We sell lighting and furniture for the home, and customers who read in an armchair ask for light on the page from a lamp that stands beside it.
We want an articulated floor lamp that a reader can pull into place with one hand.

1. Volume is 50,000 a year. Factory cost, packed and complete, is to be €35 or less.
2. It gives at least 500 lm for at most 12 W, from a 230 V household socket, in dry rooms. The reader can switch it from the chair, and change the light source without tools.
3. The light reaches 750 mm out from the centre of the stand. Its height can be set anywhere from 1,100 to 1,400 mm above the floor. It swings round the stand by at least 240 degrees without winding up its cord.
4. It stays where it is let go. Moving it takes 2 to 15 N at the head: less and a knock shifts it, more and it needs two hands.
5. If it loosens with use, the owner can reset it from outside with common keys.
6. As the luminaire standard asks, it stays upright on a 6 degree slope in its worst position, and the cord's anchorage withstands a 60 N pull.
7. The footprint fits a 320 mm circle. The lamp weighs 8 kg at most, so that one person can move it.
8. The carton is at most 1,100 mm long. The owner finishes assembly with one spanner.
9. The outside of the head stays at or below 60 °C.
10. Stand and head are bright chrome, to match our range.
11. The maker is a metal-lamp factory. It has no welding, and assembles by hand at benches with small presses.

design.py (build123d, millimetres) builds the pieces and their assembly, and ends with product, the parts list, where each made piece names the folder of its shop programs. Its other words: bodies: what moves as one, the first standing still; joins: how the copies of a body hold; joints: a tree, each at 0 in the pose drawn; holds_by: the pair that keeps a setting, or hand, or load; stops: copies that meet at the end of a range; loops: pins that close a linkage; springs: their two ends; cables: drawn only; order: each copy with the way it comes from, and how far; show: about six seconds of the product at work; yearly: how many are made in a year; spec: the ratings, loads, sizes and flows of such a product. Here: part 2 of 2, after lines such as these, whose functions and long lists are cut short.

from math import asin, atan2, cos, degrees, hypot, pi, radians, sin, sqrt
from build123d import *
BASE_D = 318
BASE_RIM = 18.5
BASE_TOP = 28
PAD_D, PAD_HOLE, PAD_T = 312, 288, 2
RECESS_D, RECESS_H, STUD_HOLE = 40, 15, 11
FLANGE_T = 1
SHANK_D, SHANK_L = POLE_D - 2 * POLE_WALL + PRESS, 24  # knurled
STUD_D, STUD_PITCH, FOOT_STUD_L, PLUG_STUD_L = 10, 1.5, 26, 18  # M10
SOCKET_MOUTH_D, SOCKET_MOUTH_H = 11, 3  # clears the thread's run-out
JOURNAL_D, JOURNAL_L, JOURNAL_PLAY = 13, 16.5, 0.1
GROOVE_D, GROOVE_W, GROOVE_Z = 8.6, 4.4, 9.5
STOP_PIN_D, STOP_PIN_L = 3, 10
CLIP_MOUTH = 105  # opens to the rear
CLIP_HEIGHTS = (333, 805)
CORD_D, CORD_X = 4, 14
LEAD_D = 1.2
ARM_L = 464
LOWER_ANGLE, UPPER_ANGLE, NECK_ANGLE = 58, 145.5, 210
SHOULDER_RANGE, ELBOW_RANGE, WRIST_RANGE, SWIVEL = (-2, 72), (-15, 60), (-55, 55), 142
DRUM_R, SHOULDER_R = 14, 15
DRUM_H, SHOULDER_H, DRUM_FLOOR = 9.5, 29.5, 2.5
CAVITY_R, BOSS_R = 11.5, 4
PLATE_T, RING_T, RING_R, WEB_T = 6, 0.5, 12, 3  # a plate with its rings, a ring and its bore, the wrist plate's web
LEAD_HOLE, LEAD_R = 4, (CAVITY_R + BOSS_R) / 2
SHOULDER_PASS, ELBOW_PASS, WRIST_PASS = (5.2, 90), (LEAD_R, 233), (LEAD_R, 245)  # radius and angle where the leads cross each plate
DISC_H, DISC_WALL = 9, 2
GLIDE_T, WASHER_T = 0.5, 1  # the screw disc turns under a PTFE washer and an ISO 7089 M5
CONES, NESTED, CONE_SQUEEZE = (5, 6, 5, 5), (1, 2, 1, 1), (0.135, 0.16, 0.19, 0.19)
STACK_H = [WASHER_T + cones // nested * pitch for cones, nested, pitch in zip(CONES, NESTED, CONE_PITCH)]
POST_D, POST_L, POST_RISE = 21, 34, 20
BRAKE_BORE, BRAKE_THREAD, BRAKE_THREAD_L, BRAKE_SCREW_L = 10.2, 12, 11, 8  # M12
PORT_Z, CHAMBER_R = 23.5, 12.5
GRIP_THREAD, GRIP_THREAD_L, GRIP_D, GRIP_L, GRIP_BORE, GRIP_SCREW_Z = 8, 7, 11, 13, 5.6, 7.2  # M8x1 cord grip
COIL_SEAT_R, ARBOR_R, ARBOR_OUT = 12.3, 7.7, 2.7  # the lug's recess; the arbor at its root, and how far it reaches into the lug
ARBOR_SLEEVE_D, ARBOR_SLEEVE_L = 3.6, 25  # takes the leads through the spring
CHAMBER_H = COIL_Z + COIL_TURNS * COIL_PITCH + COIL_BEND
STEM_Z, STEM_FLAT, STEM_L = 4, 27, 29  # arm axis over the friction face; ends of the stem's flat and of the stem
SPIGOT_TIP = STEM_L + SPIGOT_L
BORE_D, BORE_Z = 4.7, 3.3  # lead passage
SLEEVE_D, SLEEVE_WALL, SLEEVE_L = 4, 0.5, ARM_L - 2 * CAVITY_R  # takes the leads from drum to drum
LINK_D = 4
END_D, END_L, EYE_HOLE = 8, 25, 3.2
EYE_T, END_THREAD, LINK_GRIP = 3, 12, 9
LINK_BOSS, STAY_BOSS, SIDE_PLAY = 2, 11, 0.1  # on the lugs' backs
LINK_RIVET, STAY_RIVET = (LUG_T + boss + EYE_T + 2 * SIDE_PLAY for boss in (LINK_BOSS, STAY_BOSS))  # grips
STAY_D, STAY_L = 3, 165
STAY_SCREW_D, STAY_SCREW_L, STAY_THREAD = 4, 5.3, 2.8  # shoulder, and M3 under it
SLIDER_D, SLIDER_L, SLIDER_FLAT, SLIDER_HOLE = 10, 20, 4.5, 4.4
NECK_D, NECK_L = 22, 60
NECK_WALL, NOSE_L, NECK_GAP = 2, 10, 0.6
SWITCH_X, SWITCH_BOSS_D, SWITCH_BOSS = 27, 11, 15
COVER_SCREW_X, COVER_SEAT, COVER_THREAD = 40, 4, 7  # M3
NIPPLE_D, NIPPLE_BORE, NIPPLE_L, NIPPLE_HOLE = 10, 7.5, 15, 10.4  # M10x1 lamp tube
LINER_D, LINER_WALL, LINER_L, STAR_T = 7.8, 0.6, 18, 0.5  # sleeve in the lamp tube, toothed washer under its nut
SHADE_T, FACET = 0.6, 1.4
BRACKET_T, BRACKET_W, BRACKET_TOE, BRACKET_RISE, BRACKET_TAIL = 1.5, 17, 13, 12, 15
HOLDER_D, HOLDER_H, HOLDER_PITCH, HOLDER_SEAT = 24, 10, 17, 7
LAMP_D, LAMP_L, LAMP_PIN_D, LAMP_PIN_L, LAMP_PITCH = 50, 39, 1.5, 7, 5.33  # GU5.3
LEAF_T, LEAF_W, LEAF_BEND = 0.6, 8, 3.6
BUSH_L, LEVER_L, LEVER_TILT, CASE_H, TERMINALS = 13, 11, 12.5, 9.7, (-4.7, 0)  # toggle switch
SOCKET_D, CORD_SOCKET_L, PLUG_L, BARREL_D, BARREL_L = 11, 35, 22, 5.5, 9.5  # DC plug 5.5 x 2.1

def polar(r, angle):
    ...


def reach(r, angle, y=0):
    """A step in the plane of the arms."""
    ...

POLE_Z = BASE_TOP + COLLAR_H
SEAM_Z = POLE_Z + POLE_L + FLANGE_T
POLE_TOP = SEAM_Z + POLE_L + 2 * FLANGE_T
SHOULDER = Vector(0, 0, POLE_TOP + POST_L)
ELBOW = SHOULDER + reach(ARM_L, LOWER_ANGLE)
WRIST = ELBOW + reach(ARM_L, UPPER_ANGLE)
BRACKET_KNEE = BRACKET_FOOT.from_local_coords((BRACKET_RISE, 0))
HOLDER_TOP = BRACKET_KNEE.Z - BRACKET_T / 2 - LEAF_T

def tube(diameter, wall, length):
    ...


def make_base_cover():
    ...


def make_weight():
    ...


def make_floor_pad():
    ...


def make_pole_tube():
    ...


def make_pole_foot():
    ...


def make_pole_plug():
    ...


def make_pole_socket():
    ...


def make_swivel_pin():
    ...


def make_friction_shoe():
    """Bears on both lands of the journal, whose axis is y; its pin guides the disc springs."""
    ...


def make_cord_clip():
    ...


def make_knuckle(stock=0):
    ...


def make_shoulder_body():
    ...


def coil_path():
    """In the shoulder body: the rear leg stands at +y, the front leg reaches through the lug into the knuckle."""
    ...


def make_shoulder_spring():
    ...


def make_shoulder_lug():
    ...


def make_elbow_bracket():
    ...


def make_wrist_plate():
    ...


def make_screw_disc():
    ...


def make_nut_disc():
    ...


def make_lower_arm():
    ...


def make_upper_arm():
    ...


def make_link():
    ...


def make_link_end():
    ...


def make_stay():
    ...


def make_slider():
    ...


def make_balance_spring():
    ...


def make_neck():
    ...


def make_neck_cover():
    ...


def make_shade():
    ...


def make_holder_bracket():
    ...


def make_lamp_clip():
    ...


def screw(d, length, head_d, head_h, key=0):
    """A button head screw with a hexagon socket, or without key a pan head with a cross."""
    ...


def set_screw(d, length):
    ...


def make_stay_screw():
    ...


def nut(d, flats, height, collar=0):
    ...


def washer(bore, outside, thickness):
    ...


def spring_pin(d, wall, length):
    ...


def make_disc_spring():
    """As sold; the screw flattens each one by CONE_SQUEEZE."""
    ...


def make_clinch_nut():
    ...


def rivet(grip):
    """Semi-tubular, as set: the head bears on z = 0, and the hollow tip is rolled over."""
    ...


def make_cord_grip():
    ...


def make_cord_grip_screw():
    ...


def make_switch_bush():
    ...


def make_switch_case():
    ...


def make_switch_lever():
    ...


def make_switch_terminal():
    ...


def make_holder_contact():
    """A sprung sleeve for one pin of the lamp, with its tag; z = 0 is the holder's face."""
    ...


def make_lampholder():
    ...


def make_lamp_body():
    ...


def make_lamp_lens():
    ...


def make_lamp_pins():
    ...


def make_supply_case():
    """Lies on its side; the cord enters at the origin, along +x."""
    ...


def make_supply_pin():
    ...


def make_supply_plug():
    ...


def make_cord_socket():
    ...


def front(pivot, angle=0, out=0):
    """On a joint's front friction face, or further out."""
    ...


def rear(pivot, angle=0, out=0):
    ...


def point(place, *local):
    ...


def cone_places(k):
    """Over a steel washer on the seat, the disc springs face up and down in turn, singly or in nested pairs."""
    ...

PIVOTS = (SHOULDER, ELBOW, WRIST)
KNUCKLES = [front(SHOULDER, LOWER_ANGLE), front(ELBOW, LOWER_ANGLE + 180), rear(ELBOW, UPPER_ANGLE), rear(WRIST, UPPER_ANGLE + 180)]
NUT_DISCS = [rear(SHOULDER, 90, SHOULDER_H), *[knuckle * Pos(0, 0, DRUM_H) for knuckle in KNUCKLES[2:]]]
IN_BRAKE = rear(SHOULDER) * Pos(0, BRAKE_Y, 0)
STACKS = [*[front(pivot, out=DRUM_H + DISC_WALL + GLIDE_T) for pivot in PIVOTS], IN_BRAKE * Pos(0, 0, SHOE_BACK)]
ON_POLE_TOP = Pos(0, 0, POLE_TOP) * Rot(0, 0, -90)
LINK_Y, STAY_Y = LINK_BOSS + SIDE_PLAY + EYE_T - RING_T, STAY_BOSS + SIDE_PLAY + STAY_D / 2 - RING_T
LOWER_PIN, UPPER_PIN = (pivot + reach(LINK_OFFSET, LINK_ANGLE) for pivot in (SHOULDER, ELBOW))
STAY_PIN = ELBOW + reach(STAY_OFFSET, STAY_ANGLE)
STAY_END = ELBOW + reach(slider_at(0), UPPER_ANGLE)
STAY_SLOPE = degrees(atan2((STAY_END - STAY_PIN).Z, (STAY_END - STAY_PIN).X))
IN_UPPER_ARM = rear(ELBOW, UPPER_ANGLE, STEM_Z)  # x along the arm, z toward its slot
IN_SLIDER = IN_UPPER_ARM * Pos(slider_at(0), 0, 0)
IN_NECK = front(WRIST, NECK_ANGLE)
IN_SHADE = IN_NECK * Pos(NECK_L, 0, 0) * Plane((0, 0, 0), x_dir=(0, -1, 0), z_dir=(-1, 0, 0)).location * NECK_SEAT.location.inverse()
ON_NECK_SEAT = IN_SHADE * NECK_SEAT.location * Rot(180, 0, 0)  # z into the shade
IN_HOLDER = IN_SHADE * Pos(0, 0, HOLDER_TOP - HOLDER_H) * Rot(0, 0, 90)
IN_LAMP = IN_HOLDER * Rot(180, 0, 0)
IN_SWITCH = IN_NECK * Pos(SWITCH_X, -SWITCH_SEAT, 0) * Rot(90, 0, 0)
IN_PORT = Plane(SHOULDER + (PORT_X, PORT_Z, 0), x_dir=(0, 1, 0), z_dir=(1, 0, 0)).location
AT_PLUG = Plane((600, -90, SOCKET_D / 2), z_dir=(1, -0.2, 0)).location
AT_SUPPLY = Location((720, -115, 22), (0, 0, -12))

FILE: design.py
NUT_SEAT = Pos(0, 0, PAD_T + RECESS_H) * Rot(180, 0, 0)


def route(points):
    """A cable through (body, point) pairs, heading at each from the one before to the one after."""
    spots = [Vector(spot) for _, spot in points]
    return [[body, spots[k], (spots[min(k + 1, len(spots) - 1)] - spots[max(k - 1, 0)]).normalized()] for k, (body, _) in enumerate(points)]

def cord():
    mouth = point(IN_PORT, 0, 0, GRIP_L)
    return [["stand", point(AT_PLUG, 0, 0, -CORD_SOCKET_L), (-1, 0.2, 0)],
            ["stand", (514, -70, CORD_D / 2), (-1, 0.25, 0)], ["stand", (277, -25, CORD_D / 2), (-1, 0.1, 0)],
            ["stand", (BASE_D / 2, -12, BASE_RIM + 4), (-1, 0.1, 0.12)], ["stand", (47, -3, BASE_TOP + 8), (-1, 0.1, 0.3)],
            ["stand", (CORD_X, 0, 80), (0, 0, 1)], ["stand", (CORD_X + 3, 0, 230), (0, 0, 1)],
            *[["stand", (CORD_X, 0, z), (0, 0, 1)] for z in CLIP_HEIGHTS],
            ["shoulder", mouth + (0, -6, -70), (0.05, 0.15, 1)], ["shoulder", mouth + (5, 0, -8), (0, 0, 1)], ["shoulder", mouth, (-1, 0, 0)],
            ["shoulder", point(IN_PORT, 0, 0, -GRIP_THREAD_L), (-1, 0, 0)]]


def lead(side):
    """One core of the cord, from the grip through the three drums and both arms' sleeves into the neck."""
    r, apart = LEAD_R + 0.6 * side * LEAD_D, 0.55 * side * LEAD_D
    ahead, behind, along = -PLATE_T - BORE_Z, BORE_Z, (CAVITY_R, STEM_L, ARM_L - STEM_L, ARM_L - CAVITY_R)
    return [("shoulder", point(IN_PORT, apart, 0, -GRIP_THREAD_L)),
            *[("shoulder", SHOULDER + reach(ARBOR_R + 2, a, PORT_Z + apart)) for a in (25, 55, 80)],
            *[("shoulder", SHOULDER + reach(*SHOULDER_PASS, y) + (apart, 0, 0)) for y in (CHAMBER_H + 2, CHAMBER_H - 3, 0, -PLATE_T)],
            *[("lower arm", SHOULDER + reach(s, LOWER_ANGLE, ahead - apart)) for s in along],
            *[("bracket", ELBOW + reach(r, ELBOW_PASS[1], y)) for y in (-PLATE_T, 0)],
            *[("upper arm", ELBOW + reach(r, UPPER_ANGLE + a, behind + apart)) for a in (60, 25)],
            *[("upper arm", ELBOW + reach(s, UPPER_ANGLE, behind + apart)) for s in along],
            *[("upper arm", WRIST + reach(r, WRIST_PASS[1] + a, behind + apart)) for a in (55, 25)],
            *[("upper arm", WRIST + reach(r, WRIST_PASS[1], y)) for y in (0, -PLATE_T)],
            *[("head", point(IN_NECK, x, apart, 2.5)) for x in (CAVITY_R, DRUM_R + 4)]]


def terminal(k):
    return point(IN_SWITCH, TERMINALS[k], 0, -CASE_H - 3)


def lamp_lead(side):
    """Past the cover's screw and through the lamp tube to one tag of the holder."""
    apart = side * LEAD_D
    return [("head", spot) for spot in (
        point(IN_NECK, SWITCH_X + 6, 6.5, apart), point(IN_NECK, COVER_SCREW_X, 6.5, apart), point(IN_NECK, COVER_SCREW_X + 5.5, 3.5, apart),
        point(IN_NECK, NECK_L - NOSE_L, 1, apart), point(IN_NECK, NECK_L - NOSE_L + LINER_L + 1, 0, apart),
        point(IN_HOLDER, -side * HOLDER_D / 2, -HOLDER_D / 2 - 6, 2), point(IN_HOLDER, -side * (HOLDER_D / 2 + 2), 0, LAMP_PIN_L))]


if __name__ == "__main__":
    pole, knuckle, link_end, clip = make_pole_tube(), make_knuckle(), make_link_end(), make_cord_clip()
    screw_disc, nut_disc, cone = make_screw_disc(), make_nut_disc(), make_disc_spring()
    ring = washer(2 * RING_R, 2 * DRUM_R, RING_T)
    assembly = Compound(children=[
        Pos(0, 0, PAD_T) * make_weight(),  # Weight-1
        Pos(0, 0, 0) * make_floor_pad(),  # Floor pad-1
        Pos(0, 0, 0) * make_base_cover(),  # Base cover-1
        NUT_SEAT * washer(10.5, 30, 2.5),  # Base washer-1
        NUT_SEAT * Pos(0, 0, 2.5) * washer(10.2, 18.1, 2.2),  # Lock washer-1
        NUT_SEAT * Pos(0, 0, 4.7) * nut(STUD_D, 16, 8.4),  # Base nut-1
        Pos(0, 0, BASE_TOP) * make_pole_foot(),  # Pole foot-1
        *[Pos(0, 0, z) * pole for z in (POLE_Z, SEAM_Z + FLANGE_T)],  # Pole tube
        Pos(0, 0, SEAM_Z) * make_pole_socket(),  # Pole socket-1
        Pos(0, 0, SEAM_Z) * make_pole_plug(),  # Pole plug-1
        ON_POLE_TOP * make_swivel_pin(),  # Swivel pin-1
        ON_POLE_TOP * Pos(0, 0.3 - JOURNAL_D / 2, GROOVE_Z) * Rot(90, 0, 0) * spring_pin(STOP_PIN_D, 0.6, STOP_PIN_L),  # Stop pin-1
        *[Pos(0, 0, z) * clip for z in CLIP_HEIGHTS],  # Cord clip
        rear(SHOULDER) * make_shoulder_body(),  # Shoulder body-1
        IN_BRAKE * Pos(POST_D / 2, 0, 0) * Rot(0, 90, 0) * set_screw(4, 6),  # Stop screw-1
        IN_BRAKE * make_friction_shoe(),  # Friction shoe-1
        STACKS[3] * Pos(0, 0, STACK_H[3] + BRAKE_SCREW_L) * set_screw(BRAKE_THREAD, BRAKE_SCREW_L),  # Friction screw-1
        rear(SHOULDER) * make_shoulder_spring(),  # Shoulder spring-1
        IN_PORT * make_cord_grip(),  # Cord grip-1
        IN_PORT * make_cord_grip_screw(),  # Cord grip screw-1
        front(SHOULDER, out=-PLATE_T / 2) * make_shoulder_lug(),  # Shoulder lug-1
        front(ELBOW, out=-PLATE_T / 2) * make_elbow_bracket(),  # Elbow bracket-1
        front(WRIST, out=-PLATE_T / 2) * make_wrist_plate(),  # Wrist plate-1
        *[place * ring for place in (front(SHOULDER, out=-RING_T), rear(ELBOW, out=-RING_T))],  # Friction ring
        front(ELBOW, out=-RING_T) * ring,  # Glide ring-1
        rear(SHOULDER + reach(*SHOULDER_PASS), out=-PLATE_T) * tube(ARBOR_SLEEVE_D, 0.4, ARBOR_SLEEVE_L),  # Arbor sleeve-1
        rear(ELBOW + reach(*ELBOW_PASS), out=-PLATE_T) * tube(LEAD_HOLE + 0.2, 0.5, PLATE_T),  # Plate sleeve-1
        *[place * knuckle for place in KNUCKLES],  # Knuckle
        *[place * Pos(CAVITY_R, 0, BORE_Z) * Rot(0, 90, 0) * tube(SLEEVE_D, SLEEVE_WALL, SLEEVE_L) for place in KNUCKLES[::2]],  # Lead sleeve
        front(SHOULDER, LOWER_ANGLE, STEM_Z) * make_lower_arm(),  # Lower arm-1
        IN_UPPER_ARM * make_upper_arm(),  # Upper arm-1
        *[front(pivot, out=DRUM_H) * screw_disc for pivot in PIVOTS],  # Screw disc
        *[place * nut_disc for place in NUT_DISCS],  # Nut disc
        *[seat * Pos(0, 0, -GLIDE_T) * washer(5.3, 10, GLIDE_T) for seat in STACKS[:3]],  # Glide washer
        *[seat * washer(5.3, 10, WASHER_T) for seat in STACKS],  # Pivot washer
        *[place * cone for k in range(len(STACKS)) for place in cone_places(k)],  # Disc spring
        STACKS[0] * Pos(0, 0, STACK_H[0]) * screw(5, 60, 9.5, 2.75, 3),  # Shoulder screw-1
        *[STACKS[k] * Pos(0, 0, STACK_H[k]) * screw(5, 40, 9.5, 2.75, 3) for k in (1, 2)],  # Pivot screw
        *[place * Pos(0, 0, DISC_WALL) * nut(5, 8, 4.7, 1.5) for place in NUT_DISCS],  # Pivot nut
        rear(LOWER_PIN, LOWER_ANGLE, LINK_Y) * make_link(),  # Link-1
        rear(LOWER_PIN, LOWER_ANGLE, LINK_Y) * link_end,  # Link end-1
        rear(UPPER_PIN, LOWER_ANGLE + 180, LINK_Y) * link_end,  # Link end-2
        *[rear(pin, out=LINK_Y + SIDE_PLAY) * rivet(LINK_RIVET) for pin in (LOWER_PIN, UPPER_PIN)],  # Rivet
        rear(STAY_PIN, out=STAY_Y + STAY_D / 2 + SIDE_PLAY) * rivet(STAY_RIVET),  # Stay rivet-1
        rear(STAY_PIN, STAY_SLOPE, STAY_Y) * make_stay(),  # Stay-1
        IN_SLIDER * make_slider(),  # Slider-1
        IN_SLIDER * Pos(0, 0, SLIDER_FLAT) * make_stay_screw(),  # Stay screw-1
        IN_UPPER_ARM * Pos(SPIGOT_TIP, 0, 0) * Rot(0, 90, 0) * make_balance_spring(),  # Balance spring-1
        IN_NECK * make_neck(),  # Neck-1
        IN_NECK * Rot(180, 0, 0) * make_neck_cover(),  # Neck cover-1
        IN_NECK * Pos(COVER_SCREW_X, 0, -COVER_SEAT) * Rot(180, 0, 0) * screw(3, 10, 5.6, 2.4),  # Cover screw-1
        IN_SWITCH * make_switch_bush(),  # Switch bush-1
        IN_SWITCH * make_switch_case(),  # Switch case-1
        IN_SWITCH * Pos(0, 0, BUSH_L - 2) * Rot(0, LEVER_TILT, 0) * make_switch_lever(),  # Switch lever-1
        *[IN_SWITCH * Pos(x, 0, -CASE_H) * make_switch_terminal() for x in TERMINALS],  # Switch terminal
        IN_SHADE * make_shade(),  # Shade-1
        ON_NECK_SEAT * Pos(0, 0, 0.7 - NOSE_L) * washer(NIPPLE_BORE, NIPPLE_D, NIPPLE_L),  # Threaded tube-1
        ON_NECK_SEAT * Pos(0, 0, -NOSE_L - 0.8) * tube(LINER_D, LINER_WALL, LINER_L),  # Neck sleeve-1

        IN_SHADE * make_holder_bracket(),  # Holder bracket-1
        *[IN_SHADE * Pos(x / 2, 0, BRACKET_KNEE.Z + BRACKET_T / 2) * make_clinch_nut() for x in (-HOLDER_PITCH, HOLDER_PITCH)],  # Clinch nut
        ON_NECK_SEAT * Pos(0, 0, SHADE_T + BRACKET_T) * washer(10.3, 15, STAR_T),  # Toothed washer-1
        ON_NECK_SEAT * Pos(0, 0, SHADE_T + BRACKET_T + STAR_T) * Rot(0, 0, 30) * nut(NIPPLE_D, 14, 3),  # Shade nut-1
        IN_SHADE * Pos(0, 0, HOLDER_TOP + LEAF_T / 2) * make_lamp_clip(),  # Lamp clip-1
        IN_HOLDER * make_lampholder(),  # Lampholder-1
        *[IN_HOLDER * Rot(0, 0, angle) * make_holder_contact() for angle in (0, 180)],  # Lampholder contact
        *[IN_LAMP * Pos(0, y / 2, HOLDER_SEAT - HOLDER_H) * screw(3, 12, 5.6, 2.4) for y in (-HOLDER_PITCH, HOLDER_PITCH)],  # Holder screw
        IN_LAMP * make_lamp_body(),  # Lamp body-1
        IN_LAMP * make_lamp_lens(),  # Lamp lens-1
        IN_LAMP * make_lamp_pins(),  # Lamp pins-1
        AT_PLUG * make_cord_socket(),  # Cord socket-1
        AT_PLUG * make_supply_plug(),  # Power supply plug-1
        AT_SUPPLY * make_supply_case(),  # Power supply-1
        *[AT_SUPPLY * Pos(0, 0, z) * make_supply_pin() for z in (-9.3, 9.3)],  # Power supply pin
    ])


def made(folder, material, finish, **more):
    return {"folder": folder, "material": material, "finish": finish, **more}

def bought(name, material, finish, **more):
    return {"bought": name, "material": material, "finish": finish, **more}


def thread(male, d, pitch, start, end):
    return {"male": male, "d": d, "pitch": pitch, "from": start, "to": end}


def put(copies, way, travel):
    return {"put": copies.split(", "), "from": way, "travel": travel}


def axis(place):
    return point(place, 0, 0, 1) - point(place)


def drive_in(arm, way):
    """The first knuckle takes the sleeve and is driven in with it; the second goes on over the sleeve's far end."""
    return [{"group": f"knuckle {arm}", "steps": [put(f"Knuckle-{2 * arm - 1}", -way, 10), put(f"Lead sleeve-{arm}", way, 45)]},
            put(f"@knuckle {arm}", -way, ARM_L), put(f"Knuckle-{2 * arm}", way, 45)]


def stack(k):
    """The steel washer and the disc springs under one screw."""
    before = sum(CONES[:k - 1])
    return [f"Pivot washer-{k}", *[f"Disc spring-{before + n + 1}" for n in range(CONES[k - 1])]]


def bolt_up(k, pivot_screw):
    """Discs, nut, springs and screw of one joint."""
    return [put(f"Nut disc-{k}", BACK, 20), put(f"Pivot nut-{k}", BACK, 20),
            *[put(copy, FORE, 20) for copy in (f"Screw disc-{k}", f"Glide washer-{k}", *stack(k))], put(pivot_screw, FORE, 70)]


LEFT, RIGHT, FORE, BACK, ABOVE, BELOW = (-1, 0, 0), (1, 0, 0), (0, -1, 0), (0, 1, 0), (0, 0, 1), (0, 0, -1)
ALONG_LOWER, ALONG_UPPER = reach(1, LOWER_ANGLE), reach(1, UPPER_ANGLE)
NYLON, BLACK = "PA6-GF30", "black plastic"
SWITCH = "toggle switch M6 with long bush, on-off, SPST, 3 A 250 V"
GRIP = "nylon cord grip M8 x 1 with clamp screw, for a 4 mm cord, 60 N"
HOLDER = "ceramic lampholder GU5.3, 12 V 4 A"
LAMP = "reflector lamp GU5.3, 50 x 46, LED 7 W, 600 lm, 12 V"
SUPPLY = "plug-in power supply 230 V to 12 V, 1 A, 12 W, class II, fused, short-circuit and overload protected, DC plug 5.5 x 2.1"

product = {
    "name": "Articulated floor reading lamp",
    "yearly": 50000,
    "pieces": {
        "Weight": made("weight", "cast iron", "black paint"),
        "Floor pad": made("floor_pad", "felt", "dark grey felt"),
        "Base cover": made("base_cover", "steel DC01", "chrome"),
        "Pole foot": made("pole_foot", "cold-heading steel C10C", "chrome", threads=[thread(True, STUD_D, STUD_PITCH, (0, 0, -FOOT_STUD_L), (0, 0, -STUD_PITCH))]),
        "Pole tube": made("pole_tube", "mild steel S235", "chrome"),
        "Pole socket": made("pole_socket", "free-cutting steel 11SMnPb30", "chrome", threads=[thread(False, STUD_D, STUD_PITCH, (0, 0, -SOCKET_MOUTH_H), (0, 0, -FLANGE_T - SHANK_L))]),
        "Pole plug": made("pole_plug", "cold-heading steel C10C", "chrome", threads=[thread(True, STUD_D, STUD_PITCH, (0, 0, -PLUG_STUD_L), (0, 0, -STUD_PITCH))]),
        "Swivel pin": made("swivel_pin", "free-cutting steel 11SMnPb30", "chrome"),
        "Friction shoe": made("friction_shoe", "PA6", BLACK),
        "Cord clip": made("cord_clip", "PA6", BLACK, flexible=True),
        "Shoulder body": made("shoulder_body", "zinc", "chrome"),
        "Shoulder lug": made("shoulder_lug", "zinc", "black paint"),
        "Shoulder spring": made("shoulder_spring", "spring steel", "spring steel"),
        "Elbow bracket": made("elbow_bracket", "zinc", "black paint"),
        "Wrist plate": made("wrist_plate", NYLON, BLACK),
        "Knuckle": made("knuckle", "zinc", "chrome"),
        "Lower arm": made("lower_arm", "mild steel S235", "chrome"),
        "Upper arm": made("upper_arm", "mild steel S235", "chrome"),
        "Screw disc": made("screw_disc", NYLON, BLACK),
        "Nut disc": made("nut_disc", NYLON, BLACK),
        # Spring-hard wire: if the head is forced up against its stop, the link bows and comes back straight
        "Link": made("link", "stainless spring steel 301", "stainless steel", threads=[
            thread(True, LINK_D, 0.7, (x, 0, 0), (x + END_THREAD, 0, 0)) for x in (END_L - LINK_GRIP, ARM_L - END_L + LINK_GRIP - END_THREAD)]),
        "Link end": made("link_end", "zinc", "black paint", threads=[thread(False, LINK_D, 0.7, (END_L, 0, 0), (END_L - END_THREAD, 0, 0))]),
        "Stay": made("stay", "stainless steel 304", "stainless steel"),
        "Slider": made("slider", "sintered steel", "oiled steel"),
        "Balance spring": made("balance_spring", "spring steel", "spring steel"),
        "Neck": made("neck", "zinc", "chrome", threads=[thread(False, NIPPLE_D, 1, (NECK_L, 0, 0), (NECK_L - NOSE_L, 0, 0))]),
        "Neck cover": made("neck_cover", "zinc", "chrome"),
        "Shade": made("shade", "steel DC01", "chrome"),
        "Holder bracket": made("holder_bracket", "galvanised steel DX51D", "zinc steel"),
        "Lamp clip": made("lamp_clip", "stainless spring steel 301", "stainless steel", flexible=True),
        "Base washer": bought("large or penny washer ISO7093 M10, 30 x 2.5, zinc steel", "mild steel", "zinc steel"),
        "Lock washer": bought("spring lock washer M10, DIN 127 B, 10.2 x 18.1 x 2.2", "zinc steel", "zinc steel"),  # drawn as a closed ring
        "Base nut": {"bought": "ISO4032 M10"},
        "Stop pin": bought("slotted spring pin ISO 8752 3 x 10, heavy duty, 6.32 kN", "spring steel", "oiled spring steel"),
        "Stop screw": {"bought": "ISO4026 M4x6", "finish": "nickel"},
        "Friction screw": {"bought": f"ISO4026 M{BRAKE_THREAD}x{BRAKE_SCREW_L}", "finish": "nickel"},
        "Friction ring": bought(f"nylon washer {2 * RING_R} x {2 * DRUM_R} x {RING_T}", "PA6", BLACK),
        "Glide ring": bought(f"PTFE washer {2 * RING_R} x {2 * DRUM_R} x {RING_T}", "PTFE", "white plastic"),  # lets the bracket turn lightly
        "Glide washer": bought(f"PTFE washer M5, 5.3 x 10 x {GLIDE_T}", "PTFE", "white plastic"),
        "Pivot washer": {"bought": "ISO7089 M5"},
        "Disc spring": bought("disc spring DIN 2093 A, 10 x 5.2 x 0.5, 325 N", "spring steel 51CrV4", "phosphated, dark grey", flexible=True),
        "Shoulder screw": {"bought": "ISO7380 M5x60", "finish": "nickel"},
        "Pivot screw": {"bought": "ISO7380 M5x40", "finish": "nickel"},
        "Pivot nut": {"bought": "ISO7040 M5"},
        "Rivet": bought("semi-tubular rivet 3 x 12, oval head, steel, grips 10.2", "zinc steel", "zinc steel", set=True),
        "Stay rivet": bought("semi-tubular rivet 3 x 21, oval head, steel, grips 19.2", "zinc steel", "zinc steel", set=True),
        "Stay screw": bought(f"slotted screw with shoulder {STAY_SCREW_D} x {STAY_SCREW_L}, M3 x {STAY_THREAD}", "steel 8.8", "nickel",
                             threads=[thread(True, 3, 0.5, (0, 0, 0), (0, 0, -STAY_THREAD))]),
        "Cover screw": {"bought": "ISO7045 M3x10"},
        "Holder screw": {"bought": "ISO7045 M3x12"},
        "Clinch nut": {"bought": "CLINCH M3"},
        "Toothed washer": bought(f"toothed lock washer for M10x1 lamp tube, 10.3 x 15 x {STAR_T}", "spring steel", "zinc steel"),  # drawn without teeth
        "Plate sleeve": bought(f"silicone sleeving {LEAD_HOLE + 0.2} x 0.5, {PLATE_T} long", "silicone", "black rubber"),
        "Arbor sleeve": bought(f"silicone sleeving {ARBOR_SLEEVE_D} x 0.4, {ARBOR_SLEEVE_L} long", "silicone", "black rubber"),
        "Lead sleeve": bought(f"nylon tube {SLEEVE_D} x {SLEEVE_WALL}, {SLEEVE_L:g} long", "PA12", BLACK),
        "Neck sleeve": bought(f"silicone sleeving {LINER_D} x {LINER_WALL}, {LINER_L} long", "silicone", "black rubber"),
        "Cord grip": bought(GRIP, "pa6", "light grey plastic", threads=[thread(True, GRIP_THREAD, 1, (0, 0, 0), (0, 0, -GRIP_THREAD_L))]),
        "Cord grip screw": bought(GRIP, "pa6", "light grey plastic"),
        "Switch bush": bought(SWITCH, "brass", "nickel", grams=2.5),
        "Switch case": bought(SWITCH, "thermoset plastic", BLACK, grams=1.2),
        "Switch lever": bought(SWITCH, "brass", "chrome", grams=0.9),
        "Switch terminal": bought(SWITCH, "brass", "tinned"),
        "Threaded tube": bought("threaded lamp tube M10x1 x 15, zinc plated steel", "zinc steel", "zinc steel", threads=[thread(True, NIPPLE_D, 1, (0, 0, 0), (0, 0, NIPPLE_L))]),
        "Shade nut": bought("thin panel nut M10x1, hexagon 14, 3 thick, brass", "brass", "nickel", threads=[thread(False, NIPPLE_D, 1, (0, 0, 0), (0, 0, 3))]),
        "Lampholder": bought(HOLDER, "ceramic", "white ceramic", grams=9),
        "Lampholder contact": bought(HOLDER, "brass", "nickel"),
        "Lamp body": bought(LAMP, "pbt over aluminium", "white plastic", grams=35),
        "Lamp lens": bought(LAMP, "pc", "clear", grams=3.8),
        "Lamp pins": bought(LAMP, "brass", "nickel"),
        "Cord socket": bought("in-line DC socket 5.5 x 2.1, 24 V 3 A, moulded on the lamp's two-core cord", "pvc", BLACK, grams=6),
        "Power supply plug": bought("DC plug 5.5 x 2.1, moulded on the power supply's lead", "pvc", BLACK, grams=4),
        "Power supply": bought(SUPPLY, "black plastic", BLACK, grams=65),
        "Power supply pin": bought(SUPPLY, "brass", "nickel"),
    },
    "bodies": {
        "stand": ["Weight-1"],
        "shoulder": ["Shoulder body-1", "Stop screw-1", "Cord grip-1", "Cord grip screw-1", "Shoulder lug-1", "Rivet-1", "Nut disc-1", "Pivot nut-1",
                     "Shoulder screw-1", *stack(1), "Shoulder spring-1", "Friction ring-1", "Arbor sleeve-1", "Friction shoe-1", "Friction screw-1", *stack(4)],
        "lower arm": ["Lower arm-1", "Knuckle-1", "Knuckle-2", "Lead sleeve-1", "Screw disc-1", "Screw disc-2", "Glide washer-1", "Glide washer-2"],
        "link": ["Link-1", "Link end-1", "Link end-2"],
        "bracket": ["Elbow bracket-1", "Rivet-2", "Stay rivet-1", "Friction ring-2", "Glide ring-1", "Plate sleeve-1"],
        "upper arm": ["Upper arm-1", "Knuckle-3", "Knuckle-4", "Lead sleeve-2", "Balance spring-1", "Wrist plate-1",
                      "Nut disc-2", "Nut disc-3", "Pivot nut-2", "Pivot nut-3", "Pivot screw-1", "Pivot screw-2", *stack(2), *stack(3)],
        "stay": ["Stay-1"],
        "slider": ["Slider-1", "Stay screw-1"],
        "head": ["Neck-1", "Neck cover-1", "Cover screw-1", "Holder screw-1", "Holder screw-2", "Switch bush-1", "Switch case-1", "Switch terminal-1",
                 "Switch terminal-2", "Shade-1", "Threaded tube-1", "Neck sleeve-1", "Shade nut-1", "Holder bracket-1", "Lamp clip-1",
                 "Lampholder-1", "Lampholder contact-1", "Lampholder contact-2", "Lamp body-1", "Lamp lens-1", "Lamp pins-1",
                 "Clinch nut-1", "Clinch nut-2", "Toothed washer-1", "Screw disc-3", "Glide washer-3"],
        "toggle": ["Switch lever-1"],
    },
    "joins": [
        ["Floor pad-1", "Weight-1", "glue"],
        ["Pole foot-1", "Pole tube-1", "press"], ["Pole socket-1", "Pole tube-1", "press"],
        ["Pole plug-1", "Pole tube-2", "press"], ["Swivel pin-1", "Pole tube-2", "press"], ["Stop pin-1", "Swivel pin-1", "press"],
        ["Cord clip-1", "Pole tube-1", "clamp"], ["Cord clip-2", "Pole tube-2", "clamp"],
        ["Knuckle-1", "Lower arm-1", "press"], ["Knuckle-2", "Lower arm-1", "press"],
        ["Knuckle-3", "Upper arm-1", "press"], ["Knuckle-4", "Upper arm-1", "press"],
        *[[f"Lead sleeve-{(k + 1) // 2}", f"Knuckle-{k}", "press"] for k in (1, 2, 3, 4)], ["Neck sleeve-1", "Threaded tube-1", "press"],
        ["Arbor sleeve-1", "Shoulder lug-1", "press"], ["Plate sleeve-1", "Elbow bracket-1", "press"],
        ["Clinch nut-1", "Holder bracket-1", "press"], ["Clinch nut-2", "Holder bracket-1", "press"],
        ["Rivet-1", "Shoulder lug-1", "stake"], ["Rivet-2", "Elbow bracket-1", "stake"], ["Stay rivet-1", "Elbow bracket-1", "stake"],
        # Thread-locking compound; on the pole's plug it is a dry patch, which sets when the halves are screwed together
        ["Pole plug-1", "Pole socket-1", "glue"], ["Stop screw-1", "Shoulder body-1", "glue"], ["Threaded tube-1", "Neck-1", "glue"],
        ["Link-1", "Link end-1", "glue"], ["Link-1", "Link end-2", "glue"], ["Stay screw-1", "Slider-1", "glue"],
        ["Lamp clip-1", "Lamp body-1", "snap"],
    ],
    "joints": [
        {"name": "swivel", "type": "hinge", "on": "stand", "moves": "shoulder", "at": (0, 0, POLE_TOP), "axis": ABOVE, "range": (-SWIVEL, SWIVEL),
         "holds_by": ["Friction shoe-1", "Swivel pin-1"]},
        {"name": "shoulder", "type": "hinge", "on": "shoulder", "moves": "lower arm", "at": SHOULDER, "axis": FORE, "range": SHOULDER_RANGE,
         "holds_by": ["Friction ring-1", "Knuckle-1"]},
        {"name": "link", "type": "hinge", "on": "shoulder", "moves": "link", "at": LOWER_PIN, "axis": FORE},
        {"name": "bracket", "type": "hinge", "on": "lower arm", "moves": "bracket", "at": ELBOW, "axis": FORE},
        {"name": "elbow", "type": "hinge", "on": "bracket", "moves": "upper arm", "at": ELBOW, "axis": FORE, "range": ELBOW_RANGE,
         "holds_by": ["Friction ring-2", "Knuckle-3"]},
        {"name": "stay", "type": "hinge", "on": "bracket", "moves": "stay", "at": STAY_PIN + (0, STAY_Y, 0), "axis": FORE},
        {"name": "slider", "type": "slide", "on": "upper arm", "moves": "slider", "at": point(IN_SLIDER), "axis": ALONG_UPPER},
        {"name": "wrist", "type": "hinge", "on": "upper arm", "moves": "head", "at": WRIST, "axis": FORE, "range": WRIST_RANGE,
         "holds_by": ["Wrist plate-1", "Neck-1"]},
        {"name": "switch", "type": "hinge", "on": "head", "moves": "toggle", "at": point(IN_SWITCH, 0, 0, BUSH_L - 2), "axis": BACK, "range": (0, 2 * LEVER_TILT),
         "holds_by": ["Switch bush-1", "Switch lever-1"]},
    ],
    "stops": [
        *[{"joint": "swivel", "at": at, "between": ["Stop screw-1", "Stop pin-1"]} for at in (-SWIVEL, SWIVEL)],
        *[{"joint": "shoulder", "at": at, "between": ["Knuckle-1", "Shoulder lug-1"]} for at in SHOULDER_RANGE],
        *[{"joint": "elbow", "at": at, "between": ["Knuckle-3", "Elbow bracket-1"]} for at in ELBOW_RANGE],
        *[{"joint": "wrist", "at": at, "between": ["Neck-1", "Wrist plate-1"]} for at in WRIST_RANGE],
    ],
    "loops": [
        {"between": ["link", "bracket"], "at": UPPER_PIN, "axis": FORE},
        {"between": ["stay", "slider"], "at": STAY_END + (0, STAY_Y, 0), "axis": FORE},
    ],
    "springs": [
        {"copy": "Balance spring-1", "from": ["upper arm", point(IN_UPPER_ARM, SPIGOT_TIP, 0, 0)], "to": ["slider", point(IN_SLIDER, -SLIDER_L / 2, 0, 0)]},
        {"copy": "Shoulder spring-1", "from": ["shoulder", point(rear(SHOULDER), coil_path() @ 1)], "to": ["lower arm", point(rear(SHOULDER), coil_path() @ 0)]},
    ],
    # The lamp's cord loses its sheath in the grip; its two cores are pushed through each finished arm's sleeve before the next joint is bolted
    "cables": [
        {"d": CORD_D, "finish": "black rubber", "through": route([("stand", point(AT_SUPPLY)), ("stand", point(AT_SUPPLY, -15, 0, -1)),
                                                                  ("stand", point(AT_PLUG, 0, 0, PLUG_L + 15)), ("stand", point(AT_PLUG, 0, 0, PLUG_L))])},
        {"d": CORD_D, "finish": "black rubber", "through": cord()},
        {"d": LEAD_D, "finish": "red plastic", "through": route(lead(1) + [("head", point(IN_NECK, SWITCH_X - 9, 4, 1)), ("head", terminal(0))])},
        {"d": LEAD_D, "finish": "red plastic", "through": route([("head", terminal(1))] + lamp_lead(-1))},
        {"d": LEAD_D, "finish": BLACK, "through": route(lead(-1) + [("head", point(IN_NECK, x, 4.5, 5)) for x in (SWITCH_X - 7, SWITCH_X)] + lamp_lead(1))},
    ],
    "order": [
        put("Weight-1", ABOVE, 30), put("Floor pad-1", BELOW, 10), put("Base cover-1", ABOVE, 40),
        {"group": "lower pole", "steps": [put("Pole tube-1", ABOVE, 10), put("Pole foot-1", BELOW, 40), put("Pole socket-1", ABOVE, 40)]},
        put("@lower pole", ABOVE, 40), put("Base washer-1", BELOW, 30), put("Lock washer-1", BELOW, 30), put("Base nut-1", BELOW, 30),
        {"group": "upper pole", "steps": [put("Swivel pin-1", ABOVE, 10), put("Stop pin-1", LEFT, 20), put("Pole tube-2", BELOW, 40), put("Pole plug-1", BELOW, 40)]},
        put("@upper pole", ABOVE, 30),
        {"group": "arms", "steps": [
            put("Shoulder body-1", BACK, 10), put("Cord grip-1, Cord grip screw-1", RIGHT, 20), put("Shoulder spring-1", FORE, 40),
            put("Shoulder lug-1", FORE, 20), put("Arbor sleeve-1, Friction ring-1", FORE, 30),
            {"group": "lower arm", "steps": [put("Lower arm-1", FORE, 10), *drive_in(1, ALONG_LOWER)]},
            # The lower arm goes on upright, where its spring is at rest
            put("@lower arm", FORE, 20), *bolt_up(1, "Shoulder screw-1"), put("Glide ring-1", BACK, 20), put("Elbow bracket-1", BACK, 20),
            put("Plate sleeve-1, Friction ring-2", BACK, 20),
            # The slider is screwed to the stay through the slot; the knuckle then squeezes the spring against it as it is driven in
            {"group": "upper arm", "steps": [
                put("Upper arm-1", BACK, 10), put("Slider-1", -ALONG_UPPER, 180), put("Stay-1", BACK, 20), put("Stay screw-1", BACK, 20),
                put("Balance spring-1", -ALONG_UPPER, 160), *drive_in(2, ALONG_UPPER)]},
            # With the upper arm raised to its stop, the eye of the stay lies within a millimetre of its place on the bracket
            put("@upper arm", BACK, 20), *bolt_up(2, "Pivot screw-1"), put("Stay rivet-1", BACK, 30),
            {"group": "link", "steps": [put("Link-1", BACK, 10), put("Link end-1", -ALONG_LOWER, 20), put("Link end-2", ALONG_LOWER, 20)]},
            put("@link", BACK, 20), put("Rivet-1, Rivet-2", BACK, 20), put("Wrist plate-1", FORE, 20), put("Neck-1", FORE, 30), *bolt_up(3, "Pivot screw-2"),
            put("Threaded tube-1", axis(ON_NECK_SEAT), LINER_L), put("Neck sleeve-1", axis(ON_NECK_SEAT), LINER_L),
            put("Switch bush-1, Switch case-1, Switch lever-1, Switch terminal-1, Switch terminal-2", BACK, 30),
            put("Neck cover-1", BACK, 20), put("Cover screw-1", BACK, 20), put("Shade-1", axis(ON_NECK_SEAT), LINER_L),
            {"group": "holder bracket", "steps": [put("Holder bracket-1", axis(IN_LAMP), 10), put("Clinch nut-1, Clinch nut-2", axis(IN_SHADE), 10)]},
            *[{"put": [copy], "path": [axis(ON_NECK_SEAT) * 8, axis(IN_LAMP) * 80]} for copy in ("@holder bracket", "Toothed washer-1", "Shade nut-1")],
            *[put(copies, axis(IN_LAMP), 80) for copies in ("Lamp clip-1", "Lampholder-1, Lampholder contact-1, Lampholder contact-2",
                                                           "Holder screw-1, Holder screw-2", "Lamp body-1, Lamp lens-1, Lamp pins-1")]]},
        put("@arms", ABOVE, 30), put("Stop screw-1", RIGHT, 20), *[put(copy, BACK, 30) for copy in ("Friction shoe-1", *stack(4), "Friction screw-1")],
        put("Cord clip-1, Cord clip-2", (*polar(1, CLIP_MOUTH + 180), 0), 30),
        put("Cord socket-1", ABOVE, 20), put("Power supply plug-1", axis(AT_PLUG), 20), put("Power supply-1, Power supply pin-1, Power supply pin-2", ABOVE, 50),
    ],
    "show": [
        {"move": {"switch": 2 * LEVER_TILT}, "seconds": 0.4}, {"light": True, "seconds": 0.5},
        {"move": {"shoulder": 55, "elbow": 30, "wrist": -30}, "seconds": 1.8},
        {"move": {"swivel": 45, "wrist": -50}, "seconds": 1.3},
        {"move": {"swivel": 0, "shoulder": 0, "elbow": 0, "wrist": 0}, "seconds": 2},
    ],
    "spec": {"volts": 12, "watts": 7, "ip": 20, "size": [None, None, 1660],
             "loads": [{"joint": name, "newtons": 15} for name in ("swivel", "shoulder", "elbow", "wrist")]},
}
